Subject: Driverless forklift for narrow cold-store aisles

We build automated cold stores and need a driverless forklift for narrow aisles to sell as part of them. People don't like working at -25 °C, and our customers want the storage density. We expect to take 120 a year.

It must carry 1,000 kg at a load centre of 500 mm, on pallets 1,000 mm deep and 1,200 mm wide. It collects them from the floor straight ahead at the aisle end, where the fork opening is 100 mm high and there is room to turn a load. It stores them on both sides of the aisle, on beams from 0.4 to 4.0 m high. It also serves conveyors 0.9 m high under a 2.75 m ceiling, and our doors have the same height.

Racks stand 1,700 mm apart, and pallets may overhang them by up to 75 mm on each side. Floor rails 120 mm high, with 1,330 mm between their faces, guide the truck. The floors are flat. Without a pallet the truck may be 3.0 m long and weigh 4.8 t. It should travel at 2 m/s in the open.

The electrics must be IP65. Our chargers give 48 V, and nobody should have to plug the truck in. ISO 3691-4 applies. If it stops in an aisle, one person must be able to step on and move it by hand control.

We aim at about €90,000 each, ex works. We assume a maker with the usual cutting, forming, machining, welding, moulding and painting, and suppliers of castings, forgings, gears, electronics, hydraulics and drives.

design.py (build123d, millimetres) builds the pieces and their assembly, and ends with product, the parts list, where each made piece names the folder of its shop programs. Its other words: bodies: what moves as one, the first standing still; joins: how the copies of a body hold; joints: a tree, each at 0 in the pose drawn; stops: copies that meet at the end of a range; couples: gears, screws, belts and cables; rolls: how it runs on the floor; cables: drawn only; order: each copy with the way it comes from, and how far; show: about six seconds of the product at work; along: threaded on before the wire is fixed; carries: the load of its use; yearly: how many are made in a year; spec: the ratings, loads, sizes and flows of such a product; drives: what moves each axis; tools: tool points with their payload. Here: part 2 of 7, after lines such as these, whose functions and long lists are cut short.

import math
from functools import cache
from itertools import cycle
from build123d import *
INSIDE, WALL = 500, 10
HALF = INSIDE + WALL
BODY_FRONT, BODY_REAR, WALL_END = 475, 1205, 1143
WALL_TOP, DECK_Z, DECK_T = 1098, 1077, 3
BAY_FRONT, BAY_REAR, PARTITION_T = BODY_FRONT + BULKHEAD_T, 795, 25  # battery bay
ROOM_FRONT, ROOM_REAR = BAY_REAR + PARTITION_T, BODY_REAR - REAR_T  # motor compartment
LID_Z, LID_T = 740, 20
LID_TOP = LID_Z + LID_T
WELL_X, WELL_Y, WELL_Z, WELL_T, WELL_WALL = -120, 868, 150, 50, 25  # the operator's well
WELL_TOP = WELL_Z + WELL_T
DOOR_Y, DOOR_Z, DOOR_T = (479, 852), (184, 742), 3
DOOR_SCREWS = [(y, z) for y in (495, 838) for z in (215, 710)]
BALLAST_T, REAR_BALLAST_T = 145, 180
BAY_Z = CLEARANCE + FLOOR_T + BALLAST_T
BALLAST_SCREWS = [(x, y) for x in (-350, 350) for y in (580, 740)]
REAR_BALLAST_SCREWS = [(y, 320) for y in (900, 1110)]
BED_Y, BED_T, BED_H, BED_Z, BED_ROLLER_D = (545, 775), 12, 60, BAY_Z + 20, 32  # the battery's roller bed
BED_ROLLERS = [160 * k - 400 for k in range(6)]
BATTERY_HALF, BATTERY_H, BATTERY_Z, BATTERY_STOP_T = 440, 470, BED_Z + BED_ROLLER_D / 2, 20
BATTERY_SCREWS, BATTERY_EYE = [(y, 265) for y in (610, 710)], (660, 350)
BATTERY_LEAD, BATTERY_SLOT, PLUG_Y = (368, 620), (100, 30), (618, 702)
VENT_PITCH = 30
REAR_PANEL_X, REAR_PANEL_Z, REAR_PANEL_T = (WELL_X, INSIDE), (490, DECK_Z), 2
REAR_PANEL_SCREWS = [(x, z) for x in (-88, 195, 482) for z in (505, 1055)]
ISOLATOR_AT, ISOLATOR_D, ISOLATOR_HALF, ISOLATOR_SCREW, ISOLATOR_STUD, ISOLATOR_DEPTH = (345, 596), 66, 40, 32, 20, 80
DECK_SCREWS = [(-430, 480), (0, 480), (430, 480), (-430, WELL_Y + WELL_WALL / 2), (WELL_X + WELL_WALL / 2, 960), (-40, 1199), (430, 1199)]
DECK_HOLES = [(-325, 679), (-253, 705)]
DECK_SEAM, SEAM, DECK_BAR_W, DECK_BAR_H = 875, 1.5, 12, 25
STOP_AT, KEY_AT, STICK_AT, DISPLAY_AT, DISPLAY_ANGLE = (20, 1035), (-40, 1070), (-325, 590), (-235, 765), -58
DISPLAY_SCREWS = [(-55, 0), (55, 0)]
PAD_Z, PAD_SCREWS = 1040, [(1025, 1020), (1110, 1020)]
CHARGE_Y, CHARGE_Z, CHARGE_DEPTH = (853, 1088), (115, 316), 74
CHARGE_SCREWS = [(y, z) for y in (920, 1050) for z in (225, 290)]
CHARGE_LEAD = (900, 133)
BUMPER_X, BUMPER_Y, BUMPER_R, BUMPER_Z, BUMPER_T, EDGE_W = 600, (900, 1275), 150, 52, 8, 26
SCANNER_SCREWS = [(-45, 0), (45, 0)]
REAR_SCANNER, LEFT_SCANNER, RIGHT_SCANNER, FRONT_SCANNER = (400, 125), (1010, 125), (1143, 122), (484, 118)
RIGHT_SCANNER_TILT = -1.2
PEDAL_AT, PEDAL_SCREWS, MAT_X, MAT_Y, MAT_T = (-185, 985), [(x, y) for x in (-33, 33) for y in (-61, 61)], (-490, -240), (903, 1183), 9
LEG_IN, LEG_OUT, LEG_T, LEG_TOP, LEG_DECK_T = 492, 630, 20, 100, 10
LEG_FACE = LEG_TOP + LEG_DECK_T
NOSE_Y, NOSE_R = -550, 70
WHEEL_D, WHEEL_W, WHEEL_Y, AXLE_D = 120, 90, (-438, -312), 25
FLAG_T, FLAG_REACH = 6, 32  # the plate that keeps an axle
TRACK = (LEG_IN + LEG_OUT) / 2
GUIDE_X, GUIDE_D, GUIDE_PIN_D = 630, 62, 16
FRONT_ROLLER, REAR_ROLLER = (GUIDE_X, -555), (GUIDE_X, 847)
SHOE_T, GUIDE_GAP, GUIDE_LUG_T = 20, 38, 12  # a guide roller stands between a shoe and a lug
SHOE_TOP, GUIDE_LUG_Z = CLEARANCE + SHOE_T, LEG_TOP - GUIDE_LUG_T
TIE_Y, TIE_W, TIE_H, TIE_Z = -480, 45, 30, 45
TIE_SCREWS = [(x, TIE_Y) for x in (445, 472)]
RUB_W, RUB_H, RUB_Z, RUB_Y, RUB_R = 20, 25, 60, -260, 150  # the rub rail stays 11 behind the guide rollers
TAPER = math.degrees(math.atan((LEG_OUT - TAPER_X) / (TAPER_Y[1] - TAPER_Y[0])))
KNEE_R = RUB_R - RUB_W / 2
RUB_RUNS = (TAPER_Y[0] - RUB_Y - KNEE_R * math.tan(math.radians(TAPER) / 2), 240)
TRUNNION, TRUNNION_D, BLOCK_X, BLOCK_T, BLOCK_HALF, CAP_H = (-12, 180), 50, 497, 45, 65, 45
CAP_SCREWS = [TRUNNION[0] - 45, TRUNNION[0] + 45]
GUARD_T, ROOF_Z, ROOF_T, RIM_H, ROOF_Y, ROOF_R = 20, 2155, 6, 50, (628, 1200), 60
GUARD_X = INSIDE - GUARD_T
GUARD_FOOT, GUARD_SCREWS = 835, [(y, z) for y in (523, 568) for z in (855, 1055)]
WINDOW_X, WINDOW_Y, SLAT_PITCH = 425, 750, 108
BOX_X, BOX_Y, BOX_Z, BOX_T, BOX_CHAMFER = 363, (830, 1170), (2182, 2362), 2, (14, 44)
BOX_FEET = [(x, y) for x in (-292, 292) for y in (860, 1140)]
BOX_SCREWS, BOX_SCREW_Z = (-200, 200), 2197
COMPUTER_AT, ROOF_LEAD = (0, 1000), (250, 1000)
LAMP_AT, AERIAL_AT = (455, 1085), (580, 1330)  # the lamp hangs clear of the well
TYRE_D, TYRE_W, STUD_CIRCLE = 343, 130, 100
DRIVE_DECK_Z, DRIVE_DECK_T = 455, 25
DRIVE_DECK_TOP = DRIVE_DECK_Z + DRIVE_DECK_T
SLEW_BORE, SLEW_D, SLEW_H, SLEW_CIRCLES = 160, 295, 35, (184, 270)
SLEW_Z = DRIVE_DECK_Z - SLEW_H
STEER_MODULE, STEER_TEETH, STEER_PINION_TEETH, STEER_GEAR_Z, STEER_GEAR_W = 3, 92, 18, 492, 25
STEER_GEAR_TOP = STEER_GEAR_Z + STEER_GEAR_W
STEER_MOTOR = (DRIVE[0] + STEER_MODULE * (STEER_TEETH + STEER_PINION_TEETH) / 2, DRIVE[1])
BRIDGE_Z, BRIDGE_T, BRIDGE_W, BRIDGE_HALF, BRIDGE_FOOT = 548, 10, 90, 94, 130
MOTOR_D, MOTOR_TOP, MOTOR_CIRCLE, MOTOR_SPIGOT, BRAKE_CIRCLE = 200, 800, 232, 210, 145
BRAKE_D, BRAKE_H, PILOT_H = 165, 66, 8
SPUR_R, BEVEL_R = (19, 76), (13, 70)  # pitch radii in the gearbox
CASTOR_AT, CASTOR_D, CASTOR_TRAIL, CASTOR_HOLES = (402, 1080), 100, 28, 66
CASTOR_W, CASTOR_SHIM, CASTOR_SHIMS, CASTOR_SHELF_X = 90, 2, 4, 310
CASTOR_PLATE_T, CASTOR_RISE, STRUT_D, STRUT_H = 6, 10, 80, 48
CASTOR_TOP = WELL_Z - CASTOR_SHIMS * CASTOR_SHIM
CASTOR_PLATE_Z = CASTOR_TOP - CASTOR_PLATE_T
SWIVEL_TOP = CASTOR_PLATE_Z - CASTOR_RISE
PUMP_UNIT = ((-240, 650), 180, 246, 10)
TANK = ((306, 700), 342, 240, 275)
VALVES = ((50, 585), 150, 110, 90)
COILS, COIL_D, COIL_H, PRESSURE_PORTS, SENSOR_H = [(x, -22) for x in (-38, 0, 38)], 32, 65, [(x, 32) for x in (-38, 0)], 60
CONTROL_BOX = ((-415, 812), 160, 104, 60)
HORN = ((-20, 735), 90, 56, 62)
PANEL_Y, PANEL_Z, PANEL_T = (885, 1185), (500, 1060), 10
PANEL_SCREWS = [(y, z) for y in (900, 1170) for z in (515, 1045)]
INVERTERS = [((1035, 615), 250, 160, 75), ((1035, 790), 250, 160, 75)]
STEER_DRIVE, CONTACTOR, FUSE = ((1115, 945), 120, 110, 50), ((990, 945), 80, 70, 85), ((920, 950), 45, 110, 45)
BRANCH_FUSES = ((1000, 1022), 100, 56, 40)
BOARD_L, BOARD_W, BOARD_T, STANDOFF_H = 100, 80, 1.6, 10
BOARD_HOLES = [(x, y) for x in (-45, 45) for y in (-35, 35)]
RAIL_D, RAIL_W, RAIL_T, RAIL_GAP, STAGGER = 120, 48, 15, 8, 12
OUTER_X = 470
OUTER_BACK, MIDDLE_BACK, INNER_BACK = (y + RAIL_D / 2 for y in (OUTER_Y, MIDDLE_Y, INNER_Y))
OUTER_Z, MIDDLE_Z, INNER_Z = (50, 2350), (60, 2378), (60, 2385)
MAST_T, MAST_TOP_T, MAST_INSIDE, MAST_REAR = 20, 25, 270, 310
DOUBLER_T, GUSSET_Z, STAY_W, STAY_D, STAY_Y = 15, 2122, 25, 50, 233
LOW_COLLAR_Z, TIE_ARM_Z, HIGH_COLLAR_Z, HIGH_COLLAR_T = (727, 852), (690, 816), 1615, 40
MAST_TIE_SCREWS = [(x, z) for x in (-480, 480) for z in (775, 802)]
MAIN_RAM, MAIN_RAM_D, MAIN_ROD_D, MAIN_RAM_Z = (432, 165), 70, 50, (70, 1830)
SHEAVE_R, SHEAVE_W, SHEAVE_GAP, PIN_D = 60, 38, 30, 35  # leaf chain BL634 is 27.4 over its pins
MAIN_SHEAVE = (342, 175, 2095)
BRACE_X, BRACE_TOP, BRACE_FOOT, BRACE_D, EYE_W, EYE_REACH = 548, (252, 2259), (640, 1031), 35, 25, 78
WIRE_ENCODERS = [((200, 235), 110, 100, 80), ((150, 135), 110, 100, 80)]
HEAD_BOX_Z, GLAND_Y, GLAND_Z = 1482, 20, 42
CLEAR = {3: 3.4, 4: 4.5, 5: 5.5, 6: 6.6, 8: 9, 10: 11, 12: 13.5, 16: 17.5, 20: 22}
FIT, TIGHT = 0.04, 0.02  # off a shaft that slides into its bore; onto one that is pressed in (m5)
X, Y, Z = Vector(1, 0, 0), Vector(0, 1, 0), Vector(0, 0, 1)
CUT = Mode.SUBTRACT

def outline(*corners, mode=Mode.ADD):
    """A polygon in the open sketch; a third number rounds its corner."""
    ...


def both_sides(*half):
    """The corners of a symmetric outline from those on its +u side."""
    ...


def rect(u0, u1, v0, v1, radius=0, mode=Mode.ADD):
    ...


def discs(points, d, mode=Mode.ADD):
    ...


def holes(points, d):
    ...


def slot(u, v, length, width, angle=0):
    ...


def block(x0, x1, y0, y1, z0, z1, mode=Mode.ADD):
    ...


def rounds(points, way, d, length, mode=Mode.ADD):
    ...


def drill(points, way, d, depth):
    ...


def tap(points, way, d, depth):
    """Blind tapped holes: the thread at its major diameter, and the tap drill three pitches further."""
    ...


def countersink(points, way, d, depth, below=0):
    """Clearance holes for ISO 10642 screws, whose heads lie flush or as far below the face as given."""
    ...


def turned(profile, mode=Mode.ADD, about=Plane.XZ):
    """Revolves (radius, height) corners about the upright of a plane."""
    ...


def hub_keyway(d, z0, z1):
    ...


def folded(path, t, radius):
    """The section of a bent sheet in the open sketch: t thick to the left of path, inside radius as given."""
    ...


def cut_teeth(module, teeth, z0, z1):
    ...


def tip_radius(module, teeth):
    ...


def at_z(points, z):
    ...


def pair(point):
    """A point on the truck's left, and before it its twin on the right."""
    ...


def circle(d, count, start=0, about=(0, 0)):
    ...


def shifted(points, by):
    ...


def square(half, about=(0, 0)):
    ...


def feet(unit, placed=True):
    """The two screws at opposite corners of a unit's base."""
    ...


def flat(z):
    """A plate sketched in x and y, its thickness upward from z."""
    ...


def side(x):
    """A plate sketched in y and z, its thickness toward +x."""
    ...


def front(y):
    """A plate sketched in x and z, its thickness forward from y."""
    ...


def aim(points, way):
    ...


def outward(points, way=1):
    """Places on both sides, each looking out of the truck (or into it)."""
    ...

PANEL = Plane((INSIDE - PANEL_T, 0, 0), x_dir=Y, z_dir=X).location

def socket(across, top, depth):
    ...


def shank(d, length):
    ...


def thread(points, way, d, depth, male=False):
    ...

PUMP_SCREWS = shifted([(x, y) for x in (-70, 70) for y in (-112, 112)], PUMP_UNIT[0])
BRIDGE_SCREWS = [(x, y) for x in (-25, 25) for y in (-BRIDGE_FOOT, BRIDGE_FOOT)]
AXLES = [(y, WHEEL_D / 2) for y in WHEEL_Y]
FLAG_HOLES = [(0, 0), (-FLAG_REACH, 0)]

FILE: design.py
def make_rub_rail():
    """Runs along y from its front end, and turns toward -x."""
    a, b = RUB_RUNS
    turn = math.radians(TAPER)
    corner = a + RUB_R * math.tan(turn / 2)
    last = b + corner - a
    with BuildPart() as rail:
        with BuildSketch():
            folded([(RUB_W / 2, 0), (RUB_W / 2, corner + RUB_W / 2 * math.tan(turn / 2)),
                    (RUB_W / 2 * math.cos(turn) - last * math.sin(turn), corner + last * math.cos(turn) + RUB_W / 2 * math.sin(turn))], RUB_W, KNEE_R)
        extrude(amount=RUB_H / 2, both=True)
    return rail.part


def trunnion_half(z0, z1):
    rect(TRUNNION[0] - BLOCK_HALF, TRUNNION[0] + BLOCK_HALF, z0, z1)
    holes([TRUNNION], TRUNNION_D)


def make_trunnion_block():
    with BuildPart() as seat:
        with BuildSketch():
            trunnion_half(LEG_FACE, TRUNNION[1] - 1)
        extrude(amount=BLOCK_T)
        tap([(y, TRUNNION[1] - 1, BLOCK_T / 2) for y in CAP_SCREWS], -Y, 16, 28)
    return seat.part


def make_foot_guard():
    with BuildPart() as guard:
        with BuildSketch():
            outline((75, LEG_FACE), (248, LEG_FACE), (248, 248, 4), (40, 248, 4), (75, 195))
        extrude(amount=5)
    return guard.part


def boss(length):
    turned([(10, 0), (24, 0), (25, 1), (25, length - 1), (24, length), (10, length)])


def make_wall_boss():
    with BuildPart() as part:
        boss(BRACE_X - EYE_W / 2 - HALF)
    return part.part


def make_wall_doubler():
    """Spreads the pull of a mast brace into the side wall."""
    with BuildPart() as pad:
        with BuildSketch():
            rect(BRACE_FOOT[0] - 30, BRACE_FOOT[0] + 110, 996, DECK_Z - 8, 10)
        extrude(amount=DOUBLER_T)
    return pad.part


def bumper_outline(grow):
    outline(*both_sides((BUMPER_X + grow, BUMPER_Y[0]), (BUMPER_X + grow, BUMPER_Y[1] + grow, BUMPER_R + grow)))


def make_bumper_plate():
    with BuildPart() as plate:
        with BuildSketch():
            bumper_outline(0)
            rect(-HALF, HALF, 0, BODY_REAR, mode=CUT)
        extrude(amount=BUMPER_T)
    return plate.part


def make_safety_edge():
    with BuildPart() as edge:
        with BuildSketch(Plane.XY.offset(-16)):
            bumper_outline(EDGE_W)
            outline(*both_sides((BUMPER_X - 14, 0), (BUMPER_X - 14, BUMPER_Y[1] - 14, BUMPER_R - 14)), mode=CUT)
        extrude(amount=BUMPER_T + 32)
        fillet([e for group in (0, -1) for e in edge.edges().group_by(Axis.Z)[group] if e.bounding_box().max.Y > BUMPER_Y[0] + 1], 10)
        with BuildSketch():
            bumper_outline(0)
        extrude(amount=BUMPER_T, mode=CUT)
    return edge.part


def make_ballast():
    with BuildPart() as slab:
        with BuildSketch():
            rect(6 - INSIDE, INSIDE - 6, BAY_FRONT + 7, BAY_REAR - 7, 15)
        extrude(amount=BALLAST_T)
        tap(at_z(BALLAST_SCREWS, 0), Z, 12, 24)
    return slab.part


def make_bed_bar():
    """Carries the battery's rollers, and guides its tray."""
    with BuildPart() as bar:
        block(-BATTERY_HALF, BATTERY_HALF, BAY_Z, BAY_Z + BED_H, 0, BED_T)
        countersink([(x, BED_Z, BED_T) for x in BED_ROLLERS], -Z, 8, BED_T)
    return bar.part


def make_battery_stop():
    with BuildPart() as stop:
        with BuildSketch():
            outline((BED_Y[0] + 35, BAY_Z), (BED_Y[1] - 35, BAY_Z), (BED_Y[1] - 35, BAY_Z + 100, 10), (BED_Y[0] + 35, BAY_Z + 100, 10))
            holes(BATTERY_SCREWS, CLEAR[10])
        extrude(amount=BATTERY_STOP_T)
    return stop.part


BED_HALF = (BED_Y[1] - BED_Y[0]) / 2
BED = aim([(x, BED_Y[0] + BED_HALF, BED_Z) for x in BED_ROLLERS], Y)
BED_ROLLER = "conveyor roller 32 x 222, steel, sealed bearings, axle 14 x 230 tapped M8, 160 kg"
BED_THREADS = thread([(0, 0, BED_HALF)], -Z, 8, 16) + thread([(0, 0, -BED_HALF)], Z, 8, 16)


def make_bed_axle():
    with BuildPart() as axle:
        turned([(0, -BED_HALF), (7, -BED_HALF), (7, 18 - BED_HALF), (9, 18 - BED_HALF), (9, BED_HALF - 18), (7, BED_HALF - 18), (7, BED_HALF), (0, BED_HALF)])
        for s in (-1, 1):
            drill([(0, 0, s * BED_HALF)], Z * -s, 8, 16)
    return axle.part


def make_bed_roller():
    r, end, seat = BED_ROLLER_D / 2, BED_HALF - 4, BED_HALF - 17.9
    with BuildPart() as roller:
        turned([(7.05, -end), (r, -end), (r, end), (7.05, end), (7.05, seat), (r - 2, seat), (r - 2, -seat), (7.05, -seat)])
    return roller.part


def make_rear_ballast():
    with BuildPart() as slab:
        with BuildSketch():
            rect(870, ROOM_REAR - 12, WELL_TOP, DRIVE_DECK_Z - 14, 15)
        extrude(amount=REAR_BALLAST_T)
        tap(at_z(REAR_BALLAST_SCREWS, REAR_BALLAST_T), -Z, 10, 24)
    return slab.part


def make_tie_bar():
    with BuildPart() as bar:
        with BuildSketch():
            rect(8 - LEG_IN, LEG_IN - 8, TIE_Y - TIE_W / 2, TIE_Y + TIE_W / 2)
        extrude(amount=TIE_H)
        countersink(at_z([q for p in TIE_SCREWS for q in pair(p)], TIE_H), -Z, 10, TIE_H)
    return bar.part


# ---------------------------------------------------------------- wheels

WHEELS = outward([(TRACK, *axle) for axle in AXLES])
LOAD_WHEEL = "Vulkollan load roller 120 x 90, two sealed 6205 bearings, 1250 kg rolling, 1900 kg standing"


def make_load_wheel():
    r, w = WHEEL_D / 2, WHEEL_W / 2
    with BuildPart() as wheel:
        turned([(26, -w), (r, -w, 4), (r, w, 4), (26, w), (26, w - 3), (18.1, w - 3), (18.1, 3 - w), (26, 3 - w)])
    return wheel.part


def make_load_wheel_sleeve():
    w, reach = WHEEL_W / 2 - 2.9, (LEG_OUT - LEG_IN) / 2 - LEG_T - 0.3
    with BuildPart() as sleeve:
        turned([(AXLE_D / 2, -reach), (22, -reach), (22, -w), (18, -w), (18, w), (22, w), (22, reach), (AXLE_D / 2, reach)])
    return sleeve.part


def make_axle():
    """z = 0 is its inner end."""
    r, length = (AXLE_D - FIT) / 2, LEG_OUT - LEG_IN - 1
    with BuildPart() as axle:
        turned([(0, 0), (r - 0.5, 0), (r, 0.5), (r, length - 1), (r - 1, length), (0, length)])
        tap([(0, 0, 0)], Z, 8, 16)
    return axle.part


def make_axle_flag():
    """Screwed to the end of an axle and to the leg."""
    with BuildPart() as flag:
        with BuildSketch():
            outline((-FLAG_REACH - 14, -11, 10), (17, -19, 16), (17, 19, 16), (-FLAG_REACH - 14, 11, 10))
        extrude(amount=FLAG_T)
        countersink(at_z(FLAG_HOLES, FLAG_T), -Z, 8, FLAG_T)
    return flag.part


FLAGS = [Plane((s * LEG_IN, *axle), x_dir=Y, z_dir=X * -s).location for s in (-1, 1) for axle in AXLES]
GUIDES = aim(at_z(pair(FRONT_ROLLER) + pair(REAR_ROLLER), SHOE_TOP), Z)
GUIDE_ROLLER = "polyurethane guide roller 62 x 36, sealed needle bearing on a sleeve of bore 16"
GUIDE_L = GUIDE_GAP - 0.4


def make_guide_sleeve():
    r = GUIDE_PIN_D / 2
    with BuildPart() as sleeve:
        turned([(r, 0), (15, 0), (15, 2), (12, 2), (12, GUIDE_L - 2), (15, GUIDE_L - 2), (15, GUIDE_L), (r, GUIDE_L)])
    return sleeve.part


def make_guide_roller():
    r, top = GUIDE_D / 2, GUIDE_L - 1
    with BuildPart() as roller:
        turned([(15.2, 1), (r, 1, 4), (r, top, 4), (15.2, top), (15.2, top - 1.1), (12.05, top - 1.1), (12.05, 2.1), (15.2, 2.1)])
    return roller.part


@cache
def make_roller_stud(d, length, core, height):
    """The fixed part of a stud roller: it screws into the face z = 0, and the roller runs above."""
    with BuildPart() as stud:
        turned([*shank(d, length), (d / 2, 0), (core / 2 + 4, 0), (core / 2 + 4, 1.5), (core / 2, 1.5), (core / 2, height - 2), (core / 2 + 4, height - 2),
                (core / 2 + 4, height), (0, height)])
        socket(d / 2, height, 8)
    return stud.part


@cache
def make_roller_tyre(d, core, height, radius):
    with BuildPart() as tyre:
        turned([(core / 2 + 0.05, 1.6), (d / 2, 1.6, radius), (d / 2, height - 2.1, radius), (core / 2 + 0.05, height - 2.1)])
    return tyre.part


CASTORS = [Location((*p, 0)) for p in pair(CASTOR_AT)]
# In travel the struts are open: the castors follow the floor with 1.5 kN at most, and leave the drive tyre its load. At a standstill they are locked,
# and bear a reached load like rigid wheels.
CASTOR = ("stabiliser castor 100 x 90, Vulkollan, 1050 kg rolling, 1600 kg standing, on a sprung oil strut: 1 kN and 50 N/mm, travel 10 up and 6 down, "
          "with a seated locking valve 24 V 18 W that is shut without current")


def castor_outline():
    RectangleRounded(2 * CASTOR_HOLES + 26, 2 * CASTOR_HOLES + 26, 12)
    holes(square(CASTOR_HOLES), CLEAR[10])


def make_castor_shim():
    """One of the four is taken out whenever the drive tyre has worn by as much; the tyre is changed at 10 off its radius."""
    with BuildPart() as shim:
        with BuildSketch():
            castor_outline()
            holes([(0, 0)], STRUT_D + 4)
        extrude(amount=CASTOR_SHIM)
    return shim.part


def make_castor_plate():
    edge, race = CASTOR_HOLES + 13, SWIVEL_TOP - 6
    with BuildPart() as plate:
        with BuildSketch(Plane.XY.offset(CASTOR_PLATE_Z)):
            castor_outline()
        extrude(amount=CASTOR_PLATE_T)
        rounds([(0, 0, CASTOR_TOP)], Z, STRUT_D, STRUT_H)
        turned([(0, CASTOR_PLATE_Z), (25, CASTOR_PLATE_Z), (25, race), (34, race), (34, race - 6), (0, race - 6)])  # the strut's plunger
        block(-20, 20, -edge - 32, -edge, SWIVEL_TOP - 16, CASTOR_TOP)  # locking valve
        rounds([(20, -edge - 17, SWIVEL_TOP)], X, 28, 42)  # its coil
    return plate.part


def make_castor_fork():
    r, w, crown, race = CASTOR_D / 2, CASTOR_W / 2, SWIVEL_TOP - 13, SWIVEL_TOP - 6
    with BuildPart() as fork:
        with BuildSketch(Plane.YZ):
            outline((-40, crown), (40, crown), (CASTOR_TRAIL + 22, r - 18, 10), (CASTOR_TRAIL - 20, r - 18, 10))
        extrude(amount=w + 8, both=True)
        block(-w - 0.5, w + 0.5, -80, 80, 0, crown - 10, CUT)
        turned([(0, crown), (46, crown), (46, SWIVEL_TOP), (25.1, SWIVEL_TOP), (25.1, race + 0.1), (34.1, race + 0.1), (34.1, race - 6.1), (0, race - 6.1)])
        rounds([(-w - 8, CASTOR_TRAIL, r)], X, 20, 2 * w + 16)
    return fork.part


def make_castor_wheel():
    r, w = CASTOR_D / 2, CASTOR_W / 2
    with BuildPart() as wheel:
        turned([(10.05, -w), (r, -w, 5), (r, w, 5), (10.05, w)])
    return wheel.part


# ---------------------------------------------------------------- drive unit

AXLE_Z, LAYSHAFT_X = TYRE_D / 2, sum(SPUR_R)
HUB = Plane((0, 0, AXLE_Z), x_dir=Y, z_dir=X).location
ABOUT_AXLE = Plane((0, 0, AXLE_Z), x_dir=Z, z_dir=Y)
GEARBOX = "drive gearbox, spur and bevel reducer 21.5:1, 1100 N m driving, 1600 N m braking, oil bath with lip seals"
SLEWING_RING = "slewing ring, bolted crossed roller bearing 160 x 295 x 35, sealed"
TRACTION_MOTOR = "AC traction motor 48 V 6.5 kW, 25 N m, with sensor bearing, two-channel safety speed sensor and thermistor, IP65"
BRAKE = "spring-applied brake 65 N m, 24 V 55 W, bore 25, 165 x 66, IP65"
PILOT_R = (SLEW_BORE - FIT) / 2  # gearbox and steering gear are both centred in the slewing ring
RING_SCREWS, DECK_RING_SCREWS = circle(SLEW_CIRCLES[0], 8, 22.5), circle(SLEW_CIRCLES[1], 8, 22.5)
MOTOR_SCREWS, BRAKE_SCREWS, WHEEL_SCREWS = circle(MOTOR_CIRCLE, 4, 45), circle(BRAKE_CIRCLE, 3), circle(STUD_CIRCLE, 5)
CROWN_X = LAYSHAFT_X + BEVEL_R[0]


def make_gearbox_housing():
    with BuildPart() as housing:
        with BuildSketch(Plane.YZ.offset(70)):
            discs([(0, AXLE_Z)], 176)
            outline(*both_sides((62, AXLE_Z), (48, 356)))
        extrude(amount=72)
        with BuildSketch(Plane.XY.offset(352)):
            discs([(0, 0)], 216)
            discs([(LAYSHAFT_X, 0)], 168)
        extrude(amount=60)
        turned([(0, 412), (108, 412), (108, SLEW_Z), (PILOT_R, SLEW_Z), (PILOT_R, SLEW_Z + PILOT_H - 1), (PILOT_R - 1, SLEW_Z + PILOT_H), (0, SLEW_Z + PILOT_H)])
        rounds([(70, 0, AXLE_Z)], -X, 110, 44)
        turned([(0, 26), (25.05, 26), (25.05, 84), (78, 84), (78, 126), (20.05, 126), (20.05, 136), (0, 136)], CUT, ABOUT_AXLE)
        drill([(LAYSHAFT_X, 0, AXLE_Z + 60)], Z, 2 * BEVEL_R[0] + 2.1, 404 - AXLE_Z - 60)
        drill([(LAYSHAFT_X, 0, 364)], Z, 2 * SPUR_R[1] + 4, 30.1)
        drill([(0, 0, 363.9)], Z, 2 * SPUR_R[0] + 6.1, SLEW_Z)
        drill(at_z(RING_SCREWS, SLEW_Z), -Z, 10, 22)
    return housing.part


def make_gearbox_output():
    """Hub, axle and crown wheel, which is drawn at its pitch surface."""
    with BuildPart() as output:
        turned([(0, -8), (34, -8), (35, -7), (35, 5), (65, 5), (65, 25.9), (25, 25.9), (25, CROWN_X + 0.3), (BEVEL_R[1] + 5, CROWN_X + 0.3),
                (BEVEL_R[1] + 5, 125.9), (20, 125.9), (20, 135.9), (0, 135.9)])
        drill(at_z(WHEEL_SCREWS, 5), Z, 12, 20.9)
    return output.part


def make_gearbox_layshaft():
    low = AXLE_Z + 60.1
    with BuildPart() as shaft:
        turned([(0, low), (BEVEL_R[0], low), (BEVEL_R[0], low + 26), (BEVEL_R[0] + 1, low + 26), (BEVEL_R[0] + 1, 366), (SPUR_R[1] - 0.2, 366),
                (SPUR_R[1] - 0.2, 394), (BEVEL_R[0] + 1, 394), (BEVEL_R[0] + 1, 403.9), (0, 403.9)])
    return shaft.part


def make_gearbox_pinion():
    with BuildPart() as pinion:
        turned([(0, 364), (SPUR_R[0] - 0.2, 364), (SPUR_R[0] - 0.2, 396), (SPUR_R[0] + 3, 396), (SPUR_R[0] + 3, SLEW_Z), (13.5, SLEW_Z), (12.5, SLEW_Z - 1), (12.5, 390), (0, 390)])
        block(9.5, 14, -10, 10, 389, SLEW_Z - 4)  # the flat that the motor's shaft drives
    return pinion.part


def make_drive_wheel():
    r, w = TYRE_D / 2, TYRE_W / 2
    with BuildPart() as wheel:
        turned([(35.05, -8), (95, -8), (112, -w), (r, -w, 14), (r, w, 14), (112, w), (100, 5), (35.05, 5)])
        drill(at_z(WHEEL_SCREWS, -8), Z, CLEAR[12], 13)
    return wheel.part


def make_slewing_outer_ring():
    with BuildPart() as outer:
        turned([(113.1, 0), (SLEW_D / 2, 0), (SLEW_D / 2, SLEW_H), (113.1, SLEW_H), (113.1, 25.5), (121.1, SLEW_H / 2), (113.1, 9.5)])
        drill(at_z(DECK_RING_SCREWS, 0), Z, 10, SLEW_H)
    return outer.part


def make_slewing_inner_ring():
    with BuildPart() as inner:
        turned([(SLEW_BORE / 2, 0), (113, 0), (113, 9.5), (121, SLEW_H / 2), (113, 25.5), (113, SLEW_H), (SLEW_BORE / 2, SLEW_H)])
        drill(at_z(RING_SCREWS, 0), Z, CLEAR[10], SLEW_H)
    return inner.part


STEER_HUB, STEER_RECESS = STEER_GEAR_Z - DRIVE_DECK_Z, 14


def make_steering_gear():
    top, tip = STEER_HUB + STEER_GEAR_W, tip_radius(STEER_MODULE, STEER_TEETH)
    with BuildPart() as gear:
        turned([(70, -PILOT_H), (PILOT_R - 1, -PILOT_H), (PILOT_R, 1 - PILOT_H), (PILOT_R, 0), (108, 0), (109, 1), (109, STEER_HUB), (tip, STEER_HUB), (tip, top),
                (MOTOR_SPIGOT / 2 + 0.5, top), (MOTOR_SPIGOT / 2, top - 0.5), (MOTOR_SPIGOT / 2, top - STEER_RECESS), (70, top - STEER_RECESS)])
        cut_teeth(STEER_MODULE, STEER_TEETH, STEER_HUB, top)
        drill(at_z(RING_SCREWS, top - STEER_RECESS), -Z, CLEAR[10], top)
        drill(at_z(MOTOR_SCREWS, top), -Z, 8, STEER_GEAR_W)
    return gear.part


def make_traction_stator():
    z, spigot = STEER_GEAR_TOP, (MOTOR_SPIGOT - FIT) / 2
    with BuildPart() as motor:
        turned([(15.05, z - 4), (spigot - 0.5, z - 4), (spigot, z - 3.5), (spigot, z), (125, z), (125, z + 12), (MOTOR_D / 2, z + 12), (MOTOR_D / 2, MOTOR_TOP),
                (15.05, MOTOR_TOP), (15.05, MOTOR_TOP - 30), (56, MOTOR_TOP - 30), (56, z + 33), (15.05, z + 33)])
        block(-128, -85, -45, 45, 700, 780)  # terminal box
        drill(at_z(MOTOR_SCREWS, z), Z, CLEAR[8], 12)
        drill(at_z(BRAKE_SCREWS, MOTOR_TOP), -Z, 8, 18)
    return motor.part


def make_traction_rotor():
    low, high, end = STEER_GEAR_TOP + 33.1, MOTOR_TOP - 30.1, 12.5 - 1.5 * FIT  # the end's play takes up that of the three pilots
    with BuildPart() as rotor:
        turned([(0, 391), (end - 1.5, 391), (end, 394), (end, SLEW_Z), (15, SLEW_Z), (15, low), (55.5, low), (55.5, high), (15, high), (15, MOTOR_TOP), (12.48, MOTOR_TOP),
                (12.48, MOTOR_TOP + 30), (0, MOTOR_TOP + 30)])
        block(end - 3, 20, -20, 20, 380, SLEW_Z, CUT)
        block(9.48, 20, -20, 20, MOTOR_TOP, MOTOR_TOP + 40, CUT)
    return rotor.part


def make_brake_magnet():
    with BuildPart() as brake:
        turned([(66, 0), (BRAKE_D / 2, 0), (BRAKE_D / 2, BRAKE_H - 2), (BRAKE_D / 2 - 2, BRAKE_H), (20, BRAKE_H), (20, 12.1), (66, 12.1)])
        drill(at_z(BRAKE_SCREWS, 0), Z, CLEAR[8], BRAKE_H)
    return brake.part


def make_brake_disc():
    with BuildPart() as disc:
        turned([(12.5, 0.1), (65, 0.1), (65, 12), (19, 12), (19, 30), (12.5, 30)])
        block(9.5, 14, -10, 10, 0.1, 30)
    return disc.part


STEER_FLANGE_HOLES = 35


def make_steering_bridge():
    """Its feet have room round their screws: it is pushed up to the backlash, then tightened."""
    top, reach = BRIDGE_Z - DRIVE_DECK_TOP - BRIDGE_T, BRIDGE_FOOT + 20
    with BuildPart() as bridge:
        with BuildSketch(Plane.YZ):
            folded([(-reach, 0), (BRIDGE_T - BRIDGE_HALF, 0), (BRIDGE_T - BRIDGE_HALF, top), (BRIDGE_HALF - BRIDGE_T, top), (BRIDGE_HALF - BRIDGE_T, 0), (reach, 0)], BRIDGE_T, 15)
        extrude(amount=BRIDGE_W / 2, both=True)
        drill([(0, 0, top)], Z, 64.4, BRIDGE_T)
        drill(at_z(square(STEER_FLANGE_HOLES), top), Z, 8, BRIDGE_T)
        drill(at_z(BRIDGE_SCREWS, 0), Z, CLEAR[12], BRIDGE_T)
    return bridge.part


STEER_GEARMOTOR = "steering servo gearmotor 48 V 0.6 kW, planetary 64:1, 110 N m, absolute safety encoder, IP65"
STEER_PLACE = Location((*STEER_MOTOR, BRIDGE_Z)) * Rot(0, 0, 180 / STEER_PINION_TEETH) * Rot(180, 0, 0)
STEER_SHOULDER, STEER_PINION_W = BRIDGE_Z - STEER_GEAR_TOP - 2, STEER_GEAR_W + 4


def spur_gear(module, teeth, width, bore, hub=0, keyed=True):
    """Teeth from z = 0 and, if wanted, a hub above."""
    tip, r, top = tip_radius(module, teeth), bore / 2, width + hub
    collar = [(r + 12, width), (r + 12, top - 1), (r + 11, top)] if hub else []
    turned([(r, 0.5), (r + 0.5, 0), (tip, 0), (tip, width), *collar, (r + 0.5, top), (r, top - 0.5)])
    cut_teeth(module, teeth, 0, width)
    if keyed:
        hub_keyway(bore, 0, top)


def make_steering_pinion():
    with BuildPart() as pinion:
        spur_gear(STEER_MODULE, STEER_PINION_TEETH, STEER_PINION_W, 20)
    return pinion.part


# ---------------------------------------------------------------- battery, hydraulics and electrics

BATTERY = "traction battery LiFePO4 48 V 300 Ah in steel tray, with BMS protection on CAN, thermistors, heater, switched and fused charge port and two pull-apart plugs, IP65"
PLUG_X = BATTERY_LEAD[0] - 43
BATTERY_THREADS = thread([(-BATTERY_HALF, *p) for p in BATTERY_SCREWS], X, 10, 22) + thread([(BATTERY_HALF, *BATTERY_EYE)], -X, 12, 22)


def make_battery():
    """Its plugs stand in a recess at each end, just inside the doors: load on the left, charge on the right."""
    z = BATTERY_LEAD[1]
    with BuildPart() as battery:
        block(-BATTERY_HALF, BATTERY_HALF, BED_Y[0] + 2, BED_Y[1] - 2, BATTERY_Z, BATTERY_Z + BATTERY_H)
        chamfer(battery.edges().filter_by(Axis.Z), 10)
        for s in (-1, 1):
            block(s * PLUG_X, s * BATTERY_HALF, *BED_Y, z - 70, LID_Z, CUT)
            block(s * PLUG_X, s * (PLUG_X + 86), *PLUG_Y, z - 20, z + 20)  # plug
            with BuildSketch(Plane.XY.offset(z - 6)):  # its handle
                rect(s * (PLUG_X + 70), s * (PLUG_X + 130), PLUG_Y[0] - 8, PLUG_Y[1] + 8, 12)
                rect(s * (PLUG_X + 86), s * (PLUG_X + 118), PLUG_Y[0] + 2, PLUG_Y[1] - 2, 5, CUT)
            extrude(amount=12)
        drill([(-BATTERY_HALF, *p) for p in BATTERY_SCREWS], X, 10, 22)
        drill([(BATTERY_HALF, *BATTERY_EYE)], -X, 12, 22)
    return battery.part


PUMP = "hydraulic pump unit, AC motor 48 V 12.8 kW with gear pump 11 cm3, 180 bar, IP65"
PUMP_Z = 112


def make_pump_motor():
    _, length, width, height = PUMP_UNIT
    with BuildPart() as motor:
        with BuildSketch():
            RectangleRounded(length, width, 8)
            holes(shifted(PUMP_SCREWS, [-v for v in PUMP_UNIT[0]]), CLEAR[10])
        extrude(amount=height)
        block(-80, 80, -50, 50, height, 40)
        turned([(0, -225), (70, -225), (98, -205), (98, 100), (60, 110), (0, 110)], about=Plane((0, 0, PUMP_Z), x_dir=Z, z_dir=Y))
        block(-170, -80, -45, 45, PUMP_Z + 80, PUMP_Z + 130)  # terminal box
        with BuildSketch(Plane.YZ.offset(110)):  # gear pump
            rect(-44, 44, PUMP_Z - 62, PUMP_Z + 46, 22)
        extrude(amount=95)
    return motor.part

def unit_base(unit):
    with BuildSketch(mode=Mode.PRIVATE) as base:
        RectangleRounded(unit[1], unit[2], 4)
        holes(feet(unit, False), CLEAR[6])
    extrude(base.sketch, amount=6)


def on_lid(unit):
    return [Location((*unit[0], LID_TOP))]


# The rams take 8.8 l, and leave 105 of oil over the floor. The pump draws its 35 l/min at 0.7 m/s through 190 of DN32 hose: 0.006 bar at -25 C.
OIL_TANK = "hydraulic tank 18 l with return filter, breather and a DN32 suction strainer on its floor, filled with 16 l of arctic HVLP 15, 150 cSt at -25 C"


def make_oil_tank():
    _, length, width, height = TANK
    with BuildPart() as tank:
        unit_base(TANK)
        with BuildSketch(Plane.XY.offset(6)):
            RectangleRounded(length - 36, width - 10, 20)
        extrude(amount=height - 6)
        rounds([(-70, -60, height)], Z, 80, 35)  # return filter
        rounds([(80, 70, height)], Z, 45, 35)  # filler and breather
    return tank.part


VALVE_BLOCK = "lift valve block: a seated valve 24 V for each pair of rams, proportional lowering valve 24 V, relief 130 bar"
VALVE_THREADS = [{"male": False, "d": 14, "pitch": 1.5, "from": [*p, VALVES[3]], "to": [*p, VALVES[3] - 14]} for p in PRESSURE_PORTS]  # ISO 6149
SENSOR_THREAD = [{"male": True, "d": 14, "pitch": 1.5, "from": [0, 0, 0], "to": [0, 0, -11]}]


def make_valve_block():
    """Its coils, from the right: free rams, main rams, lowering. Each port for a sensor lies on the rams' side of a seated valve."""
    _, length, width, height = VALVES
    with BuildPart() as valves:
        unit_base(VALVES)
        block(18 - length / 2, length / 2 - 18, -width / 2, width / 2, 6, height)
        rounds(at_z(COILS, height), Z, COIL_D, COIL_H)
        drill(at_z(PRESSURE_PORTS, height), -Z, 14, 14)
    return valves.part


def make_pressure_sensor():
    with BuildPart() as sensor:
        turned([*shank(14, 11), (7, 0), (10, 0), (10, SENSOR_H - 14), (6, SENSOR_H - 12), (6, SENSOR_H), (0, SENSOR_H)])
        with BuildSketch():
            RegularPolygon(11, 6, major_radius=False)
        extrude(amount=10)
    return sensor.part


def make_horn():
    with BuildPart() as horn:
        unit_base(HORN)
        turned([(0, 6), (20, 6), (20, 34), (27, HORN[3] - 4), (27, HORN[3]), (24, HORN[3]), (6, 38), (0, 38)])
    return horn.part


ENCLOSURE, ENCLOSURE_LID = "die-cast enclosure IP66 with cable glands and membrane vent", "lid with gasket for die-cast enclosure IP66"
BOX_WALL, BOX_FLOOR = 3, 9
CONTROL_LID_SCREWS = [(x, y) for x in (-57, 57) for y in (-47, 47)]
BOX_THREADS = thread(at_z(BOARD_HOLES, BOX_FLOOR), -Z, 3, 7.5) + thread(at_z(CONTROL_LID_SCREWS, CONTROL_BOX[3]), -Z, 4, 12)


def make_control_box():
    _, length, width, height = CONTROL_BOX
    with BuildPart() as box:
        unit_base(CONTROL_BOX)
        block(18 - length / 2, length / 2 - 18, -width / 2, width / 2, 6, height)
        with BuildSketch(Plane.XY.offset(BOX_FLOOR)):
            Rectangle(length - 36 - 2 * BOX_WALL, width - 2 * BOX_WALL)
            discs(CONTROL_LID_SCREWS, 12, CUT)
        extrude(amount=height, mode=CUT)
        drill(at_z(BOARD_HOLES, BOX_FLOOR), -Z, 3, 7.5)
        drill(at_z(CONTROL_LID_SCREWS, height), -Z, 4, 12)
        drill([(length / 2, y, GLAND_Z) for y in (-GLAND_Y, GLAND_Y)], -X, 18, 25)
    return box.part


def make_control_box_lid():
    with BuildPart() as lid:
        with BuildSketch():
            Rectangle(CONTROL_BOX[1] - 36, CONTROL_BOX[2])
            holes(CONTROL_LID_SCREWS, CLEAR[4])
        extrude(amount=BOX_WALL)
    return lid.part


BODY_BOARD = Location((*CONTROL_BOX[0], LID_TOP + BOX_FLOOR))
STANDOFF_THREADS = thread([(0, 0, -0.75)], -Z, 3, 5.25, True) + thread([(0, 0, STANDOFF_H)], -Z, 3, 6)

PANEL_UNITS = [*INVERTERS, STEER_DRIVE, CONTACTOR, FUSE, BRANCH_FUSES]


def on_panel(*units):
    return [PANEL * Location((*unit[0], 0), (0, 180, 180)) for unit in units]


def make_power_panel():
    with BuildPart() as panel:
        with BuildSketch():
            rect(*PANEL_Y, *PANEL_Z, 8)
            holes(PANEL_SCREWS, CLEAR[8])
            holes([(u, 2 * unit[0][1] - v) for unit in PANEL_UNITS for u, v in feet(unit)], 6)
        extrude(amount=PANEL_T)
    return panel.part


def make_contactor():
    with BuildPart() as contactor:
        unit_base(CONTACTOR)
        rounds([(0, 0, 6)], Z, 56, CONTACTOR[3] - 20)
        rounds([(x, 0, CONTACTOR[3] - 14) for x in (-15, 15)], Z, 10, 14)
    return contactor.part


def make_fuse():
    with BuildPart() as fuse:
        unit_base(FUSE)
        block(-18, 18, -36, 36, 6, FUSE[3])
    return fuse.part


def make_fuse_box(unit):
    with BuildPart() as fuses:
        unit_base(unit)
        block(-34, 34, -26, 26, 6, unit[3])
    return fuses.part


ISOLATOR = Plane((ISOLATOR_AT[0], BODY_REAR, ISOLATOR_AT[1]), x_dir=X, z_dir=Y).location


def make_isolator():
    """Its handle stands outside the rear wall, and its two studs inside."""
    with BuildPart() as switch:
        with BuildSketch():
            RectangleRounded(2 * ISOLATOR_HALF, 2 * ISOLATOR_HALF, 6)
            holes(square(ISOLATOR_SCREW), CLEAR[5])
        extrude(amount=6)
        rounds([(0, 0, 0)], -Z, ISOLATOR_D, ISOLATOR_DEPTH - 22)
        rounds([(0, s * ISOLATOR_STUD, 0) for s in (-1, 1)], -Z, 12, ISOLATOR_DEPTH)
        rounds([(0, 0, 6)], Z, 56, 14)
        block(-8, 8, -34, 34, 20, 42)
        drill([(-8, 24, 31)], X, 8, 16)  # for a padlock
    return switch.part


CHARGER = "charging contact plate, two power and two pilot strips, 48 V 100 A, in its housing"
CHARGE_PLACE = [side(-HALF)]


def make_charge_housing():
    with BuildPart() as housing:
        block(*CHARGE_Y, *CHARGE_Z, 0, 14 - CHARGE_DEPTH)
        fillet(housing.edges().filter_by(Axis.Z), 4)
        with BuildSketch(Plane.XY.offset(-22)):  # the seam between its base and its frame
            rect(*CHARGE_Y, *CHARGE_Z)
            rect(CHARGE_Y[0] + 1.5, CHARGE_Y[1] - 1.5, CHARGE_Z[0] + 1.5, CHARGE_Z[1] - 1.5, 2.5, CUT)
        extrude(amount=-1.5, mode=CUT)
        drill(at_z(CHARGE_SCREWS, 0), -Z, 8, 16)
        drill([(CHARGE_LEAD[0] + y, CHARGE_LEAD[1], 0) for y in (-14, 14)], -Z, 20, 20)
    return housing.part


def make_charge_insulator():
    with BuildPart() as plate:
        block(*CHARGE_Y, *CHARGE_Z, 14 - CHARGE_DEPTH, -CHARGE_DEPTH)
        fillet(plate.edges().filter_by(Axis.Z), 4)
    return plate.part


def make_charge_strip():
    with BuildPart() as strip:
        with BuildSketch():
            RectangleRounded(170, 30, 4)
        extrude(amount=-3)
    return strip.part


def make_scanner():
    with BuildPart() as scanner:
        with BuildSketch():
            RectangleRounded(106, 80, 6)
            holes(SCANNER_SCREWS, CLEAR[6])
        extrude(amount=6)
        block(-37, 37, -40, 0, 6, 78)
        turned([(0, 0), (26, 0), (34, 34), (34, 40), (0, 40)], about=Plane((0, 0, 42), x_dir=X, z_dir=Z))
    return scanner.part


# Rear, left, right and front. The right one hangs upside down and is tilted: its plane, 105 high at the window, passes under the charge housing, and
# over the guide roller and the leg. The front one looks over both legs
SCANNERS = [Plane((REAR_SCANNER[0], BODY_REAR, REAR_SCANNER[1]), x_dir=-X, z_dir=Y).location, Plane((HALF, *LEFT_SCANNER), x_dir=Y, z_dir=X).location,
            Plane((-HALF, *RIGHT_SCANNER), x_dir=Y, z_dir=-X).location * Rot(0, 0, -RIGHT_SCANNER_TILT), front(NOSE_Y - WALL) * Pos(*FRONT_SCANNER)]


def make_pedal():
    with BuildPart() as pedal:
        with BuildSketch():
            RectangleRounded(80, 134, 6)
            holes(PEDAL_SCREWS, CLEAR[4])
        extrude(amount=3)
        with BuildSketch(Plane.YZ):
            outline((-54, 3), (54, 3), (54, 34, 4), (-54, 26, 4))
        extrude(amount=40, both=True)
    return pedal.part


def make_presence_mat():
    with BuildPart() as mat:
        with BuildSketch():
            rect(*MAT_X, *MAT_Y, 10)
        extrude(amount=MAT_T)
        chamfer(mat.edges().group_by(Axis.Z)[-1], 2)
    return mat.part


# ---------------------------------------------------------------- covers and console

def make_door():
    with BuildPart() as door:
        with BuildSketch():
            rect(*DOOR_Y, *DOOR_Z, 3)
            slot(660, 692, 56, 16, 90)  # finger grip
            holes(DOOR_SCREWS, CLEAR[5])
        extrude(amount=DOOR_T)
    return door.part


def make_rear_panel():
    with BuildPart() as panel:
        with BuildSketch():
            rect(*REAR_PANEL_X, *REAR_PANEL_Z, 3)
            holes(REAR_PANEL_SCREWS, CLEAR[5])
            with Locations(ISOLATOR_AT):
                RectangleRounded(2 * ISOLATOR_HALF + 4, 2 * ISOLATOR_HALF + 4, 8, mode=CUT)
            for x in (70, 320):
                for row in range(6):
                    slot(x, 960 - row * VENT_PITCH, 170, WALL)
        extrude(amount=REAR_PANEL_T)
    return panel.part


DISPLAY = Location(DISPLAY_AT, DISPLAY_ANGLE)
CONSOLE = flat(DECK_Z + DECK_T)


def make_deck():
    edge = INSIDE - 1
    with BuildPart() as deck:
        with BuildSketch(Plane.YZ):
            folded([(BODY_FRONT - 4, -40), (BODY_FRONT - 4, 0), (WELL_Y + WELL_WALL + 2, 0)], DECK_T, 3)
        extrude(amount=edge, both=True)
        with BuildSketch():
            rect(WELL_X - 2 - SEAM, 2 * edge, DECK_SEAM - SEAM / 2, BODY_REAR, 3)
            for x in (-edge, edge):
                rect(x - GUARD_T, x + GUARD_T, 500, 612, 3)
            discs(DECK_SCREWS + DECK_HOLES, CLEAR[5])
            discs([STICK_AT], 22.3)
            discs([DISPLAY_AT], 18)
            discs([tuple((DISPLAY * Pos(*p)).position)[:2] for p in DISPLAY_SCREWS], CLEAR[5])
        extrude(amount=DECK_T, mode=CUT)
    return deck.part


def make_motor_cover():
    with BuildPart() as cover:
        with BuildSketch():
            rect(WELL_X - 2, INSIDE - 1, DECK_SEAM + SEAM / 2, BODY_REAR + REAR_PANEL_T, 3)
            holes(DECK_SCREWS, CLEAR[5])
            holes([STOP_AT, KEY_AT], 22.3)
        extrude(amount=DECK_T)
    return cover.part


def make_deck_bar():
    """Lies under the seam between deck and motor cover."""
    with BuildPart() as bar:
        block(WELL_X + WELL_WALL, INSIDE, -DECK_BAR_W / 2, DECK_BAR_W / 2, -DECK_BAR_H, 0)
    return bar.part


def panel_barrel():
    """The threaded barrel and contact block of a 22 mm operator, below the panel's face at z = 0."""
    turned([(0, -45), (10, -45), (10, -14), (11, -14), (11, 0), (14.75, 0), (14.75, 9), (0, 9)])


def make_stop_button():
    with BuildPart() as button:
        panel_barrel()
        turned([(0, 9), (9, 9), (9, 20), (18, 22), (22, 28), (22, 33), (15, 38), (0, 39)])
    return button.part


def make_key_switch():
    with BuildPart() as switch:
        panel_barrel()
        block(-11, 11, -1.5, 1.5, 9, 30)
    return switch.part


def make_lever():
    with BuildPart() as lever:
        panel_barrel()
        turned([(0, 9), (13, 9), (5, 24), (5, 40), (10, 44), (10, 62, 5), (0, 62)])
    return lever.part


OPERATOR_THREAD = [{"male": True, "d": 22, "pitch": 1.5, "from": [0, 0, -14], "to": [0, 0, 0]}]


def make_display():
    with BuildPart() as display:
        with BuildSketch(Plane.YZ):
            outline((-45, 0), (45, 0), (38, 30, 4), (-45, 12, 3))
        extrude(amount=80, both=True)
        drill(at_z(DISPLAY_SCREWS, 0), Z, 5, 11)
    return display.part


PAD_T, PAD_PARTING, DRAFT = 42, 15, 1.5


def make_hand_pad():
    """Sits on the wall's edge, with a tongue down its inside."""
    with BuildPart() as pad:
        with BuildSketch(Plane.XY.offset(PAD_PARTING), mode=Mode.PRIVATE) as grip:
            outline((WALL_END + 4, PAD_Z), (WALL_END, 1165, 30), (1085, 1172, 25), (1072, 1128, 20), (1020, 1108, 30), (988, PAD_Z + 14, 6), (988, PAD_Z))
        for reach in (PAD_T / 2, -PAD_T / 2):
            extrude(grip.sketch, amount=reach, dir=Z, taper=DRAFT)
        fillet([e for group in (0, -1) for e in pad.edges().group_by(Axis.Z)[group] if e.center().Y > PAD_Z + 20], 5)
        with BuildSketch(Plane.XY.offset(PAD_PARTING - PAD_T / 2)):
            outline((1128, 1062, 8), (1126, 1118, 8), (1092, 1108, 8), (1040, 1086, 8), (1030, 1062, 6))
        extrude(amount=16, taper=DRAFT, mode=CUT)
        with BuildSketch(Plane.XY.offset(PAD_PARTING), mode=Mode.PRIVATE) as tongue:
            outline((1005, 1004, 8), (1130, 1004, 8), (1130, PAD_Z + 3), (1005, PAD_Z + 3))
        for reach in (WALL + 22 - PAD_PARTING, WALL - PAD_PARTING):
            extrude(tongue.sketch, amount=reach, dir=Z, taper=DRAFT)
        drill(at_z(PAD_SCREWS, WALL), Z, CLEAR[6], 22)
    return pad.part


# ---------------------------------------------------------------- overhead guard

RIM_Z, RIM_START = ROOF_Z - RIM_H, ROOF_Y[1] - ROOF_R - 30
ROOF_UNDER, ROOF_LEAD_D = ROOF_Z - ROOF_T, 36
AERIAL_SCREWS = shifted([(0, -18), (0, 18)], AERIAL_AT)


def make_guard_frame():
    with BuildPart() as frame:
        with BuildSketch():
            outline((503, GUARD_FOOT, 8), (588, GUARD_FOOT, 8), (588, 1130), (610, 1400, 900), (640, 2000, 200), (715, RIM_Z - 12, 90), (800, RIM_Z), (RIM_START, RIM_Z),
                    (RIM_START, ROOF_UNDER), (ROOF_Y[0], ROOF_UNDER), (ROOF_Y[0] - 2, 2115), (578, 2030, 150), (560, 1560, 900), (503, 1100))
            holes(GUARD_SCREWS, 12)
            holes([(y, z) for y in (574, 602) for z in (1535, 1555)], 5)  # for a mirror or a terminal
            holes(AERIAL_SCREWS, 6)
        extrude(amount=GUARD_T)
    return frame.part


LAMP_SCREWS = shifted([(0, -22), (0, 22)], (LAMP_AT[0] - 60, LAMP_AT[1]))


def make_roof():
    with BuildPart() as roof:
        with BuildSketch():
            outline(*both_sides((WINDOW_X, WINDOW_Y, 20), (WINDOW_X, ROOF_Y[0]), (INSIDE, ROOF_Y[0]), (INSIDE, ROOF_Y[1], ROOF_R)))
            for x in (-450, 450):
                rect(x - 24, x + 24, 925, 1065, 14, CUT)
            holes(BOX_FEET, 8)
            holes(LAMP_SCREWS, 6)
            holes([ROOF_LEAD], ROOF_LEAD_D)
        extrude(amount=ROOF_T)
    return roof.part


def make_roof_rim():
    with BuildPart() as rim:
        with BuildSketch():
            folded([(INSIDE, RIM_START), (INSIDE, ROOF_Y[1]), (-INSIDE, ROOF_Y[1]), (-INSIDE, RIM_START)], ROOF_T, ROOF_R - ROOF_T)
        extrude(amount=RIM_H - ROOF_T)
    return rim.part


def make_roof_bar():
    with BuildPart() as bar:
        block(-GUARD_X, GUARD_X, 0, 12, 0, RIM_H - ROOF_T)
    return bar.part


def make_roof_slat():
    with BuildPart() as slat:
        with BuildSketch():
            rect(ROOF_Y[0] + 12, WINDOW_Y + 4, RIM_Z + 4, ROOF_UNDER - 2)
        extrude(amount=ROOF_T)
    return slat.part


def make_warning_lamp():
    with BuildPart() as lamp:
        turned([(0, -122), (24, -120), (36, -106), (36, -76), (20, -66), (0, -66)])
        block(-8, 70, -12, 12, -70, -62)
        block(52, 70, -12, 12, -70, 0)
        block(50, 72, -32, 32, -5, 0)
        drill([(60, y, 0) for y in (-22, 22)], -Z, CLEAR[6], 5)
    return lamp.part


def make_aerial():
    with BuildPart() as aerial:
        with BuildSketch():
            RectangleRounded(24, 52, 4)
            holes([(0, -18), (0, 18)], CLEAR[6])
        extrude(amount=-4)
        block(-12, 26, -8, 8, -4, -24)
        rounds([(18, 0, -16)], Vector(0.1, 1, 0).normalized(), 15, 300)
    return aerial.part


TRAY_X, TRAY_Y = BOX_X - BOX_T - 1, (BOX_Y[0] + BOX_T, BOX_Y[1] - BOX_T)
COMPUTER = (COMPUTER_AT, 260, 180, 80)


def make_roof_tray():
    with BuildPart() as tray:
        with BuildSketch(Plane.YZ):
            folded([(TRAY_Y[0], 30), (TRAY_Y[0], 0), (TRAY_Y[1], 0), (TRAY_Y[1], 30)], 3, 3)
        extrude(amount=TRAY_X, both=True)
        drill(at_z(BOX_FEET, 0), Z, CLEAR[8], 3)
        drill(at_z(feet(COMPUTER), 0), Z, 6, 3)
        drill([(*ROOF_LEAD, 0)], Z, ROOF_LEAD_D, 3)
        drill([(x, BOX_Y[0], BOX_SCREW_Z - BOX_Z[0] + 3) for x in BOX_SCREWS], Y, 5, BOX_Y[1] - BOX_Y[0])
    return tray.part


def make_tray_foot():
    with BuildPart() as foot:
        block(-22, 22, -30, 30, 0, BOX_Z[0] - ROOF_Z)
        drill([(0, 0, 0)], Z, CLEAR[8], BOX_Z[0] - ROOF_Z)
    return foot.part


def hood_path(inset):
    (y0, y1), (z0, z1), (dy, dz) = BOX_Y, BOX_Z, BOX_CHAMFER
    return [(y1 - inset, z0), (y1 - inset, z1 - inset), (y0 + dy + 0.75 * inset, z1 - inset), (y0 + inset, z1 - dz - 0.15 * inset), (y0 + inset, z0)]


HOOD_VENTS = [-305 + 28 * k for k in range(3)]


def make_roof_hood():
    with BuildPart() as hood:
        with BuildSketch(Plane.YZ):
            folded(hood_path(0)[:-1], BOX_T, 2)
        extrude(amount=BOX_X, both=True)
        drill([(x, BOX_Y[1], BOX_SCREW_Z + 3) for x in BOX_SCREWS], -Y, CLEAR[5], BOX_T)
        slope = Vector(0, BOX_CHAMFER[1], -BOX_CHAMFER[0]).normalized()
        drill([Vector(x, BOX_Y[0] + BOX_CHAMFER[0] / 2, BOX_Z[1] - BOX_CHAMFER[1] / 2) - slope for x in HOOD_VENTS], slope, 7, 2 * BOX_T)
    return hood.part


def make_hood_front():
    """Meets the hood's sloping edge in a seam."""
    with BuildPart() as plate:
        with BuildSketch():
            rect(-BOX_X, BOX_X, BOX_Z[0], BOX_Z[1] - BOX_CHAMFER[1] - SEAM)
            holes([(x, BOX_SCREW_Z + 3) for x in BOX_SCREWS], CLEAR[5])
            holes([(x, BOX_Z[1] - 58) for x in HOOD_VENTS], 7)
            slot(-335, 2240, 44, 24, 90)  # service lead
        extrude(amount=BOX_T)
    return plate.part


def make_hood_end():
    a, b, c, d, e = hood_path(BOX_T + 0.1)
    with BuildPart() as end:
        with BuildSketch():
            outline(a, (*b, 3), (*c, 3), d, e)
            holes([(BOX_Y[0] + 32, BOX_Z[1] - 62)], 7)
        extrude(amount=BOX_T)
    return end.part


# ---------------------------------------------------------------- outer mast

def rail(heights):
    """A channel along z: the back of its web is x = 0, and it opens toward -x."""
    with BuildSketch(Plane.XY.offset(heights[0]), mode=Mode.PRIVATE) as section:
        rect(-RAIL_W, 0, -RAIL_D / 2, RAIL_D / 2)
        rect(-RAIL_W, -RAIL_T, RAIL_T - RAIL_D / 2, RAIL_D / 2 - RAIL_T, mode=CUT)
    extrude(section.sketch, amount=heights[1] - heights[0])


def rails(x, y):
    return [Location((-x, y, 0), 180), Location((x, y, 0))]


def make_outer_rail():
    with BuildPart() as channel:
        rail(OUTER_Z)
    return channel.part


def make_mast_sole():
    with BuildPart() as sole:
        with BuildSketch():
            rect(-OUTER_X, OUTER_X, OUTER_BACK, MAST_INSIDE + MAST_T)
            holes(pair(MAIN_RAM), 30.5)
            holes(feet(WIRE_ENCODERS[0]), 6)
        extrude(amount=MAST_T)
    return sole.part


def make_mast_foot():
    with BuildPart() as foot:
        with BuildSketch():
            outline((MAST_INSIDE + MAST_T, OUTER_Z[0]), (MAST_INSIDE + MAST_T, 130), (OUTER_BACK - 10, 330), (10, 330), (-58, 215, 20), (-58, 135, 20), (10, OUTER_Z[0]))
            holes([TRUNNION], TRUNNION_D + 0.4)
        extrude(amount=MAST_T)
    return foot.part


def make_trunnion():
    length = BLOCK_X + BLOCK_T + 2 - OUTER_X
    with BuildPart() as pin:
        turned([(0, 0), (TRUNNION_D / 2 - 1, 0), (TRUNNION_D / 2, 1), (TRUNNION_D / 2, length - 2), (TRUNNION_D / 2 - 2, length), (0, length)])
    return pin.part


def make_trunnion_cap():
    with BuildPart() as cap:
        with BuildSketch():
            trunnion_half(TRUNNION[1], TRUNNION[1] + CAP_H)
        extrude(amount=BLOCK_T)
        drill([(y, TRUNNION[1] + CAP_H, BLOCK_T / 2) for y in CAP_SCREWS], -Y, CLEAR[16], CAP_H)
    return cap.part


def make_collar_side():
    """One side of the lower collar, running back to the bulkhead."""
    (z0, z1), (low, high) = LOW_COLLAR_Z, TIE_ARM_Z
    with BuildPart() as plate:
        with BuildSketch():
            outline((15, z0), (MAST_INSIDE + MAST_T, z0), (MAST_INSIDE + MAST_T, low), (BODY_FRONT, low), (BODY_FRONT, high), (MAST_INSIDE + MAST_T, high),
                    (MAST_INSIDE + MAST_T, z1), (15, z1))
        extrude(amount=MAST_T)
        tap([(BODY_FRONT, z, MAST_T / 2) for x, z in MAST_TIE_SCREWS if x > 0], -X, 12, 24)
    return plate.part


def make_collar_cheek():
    """Stands out from the bulkhead beside the lower collar, and leads the mast into its place."""
    with BuildPart() as cheek:
        with BuildSketch():
            outline((BODY_FRONT, TIE_ARM_Z[0]), (BODY_FRONT, TIE_ARM_Z[1]), (MAST_INSIDE, TIE_ARM_Z[1], 5), (MAST_INSIDE, LOW_COLLAR_Z[0] - 5, 5))
        extrude(amount=WALL)
    return cheek.part


def make_collar_back():
    with BuildPart() as plate:
        with BuildSketch():
            rect(-OUTER_X, OUTER_X, *LOW_COLLAR_Z)
        extrude(amount=MAST_T)
    return plate.part


REAR_CHAIN, FRONT_CHAIN = [(MAIN_SHEAVE[0], MAIN_SHEAVE[1] + s * SHEAVE_R) for s in (1, -1)]
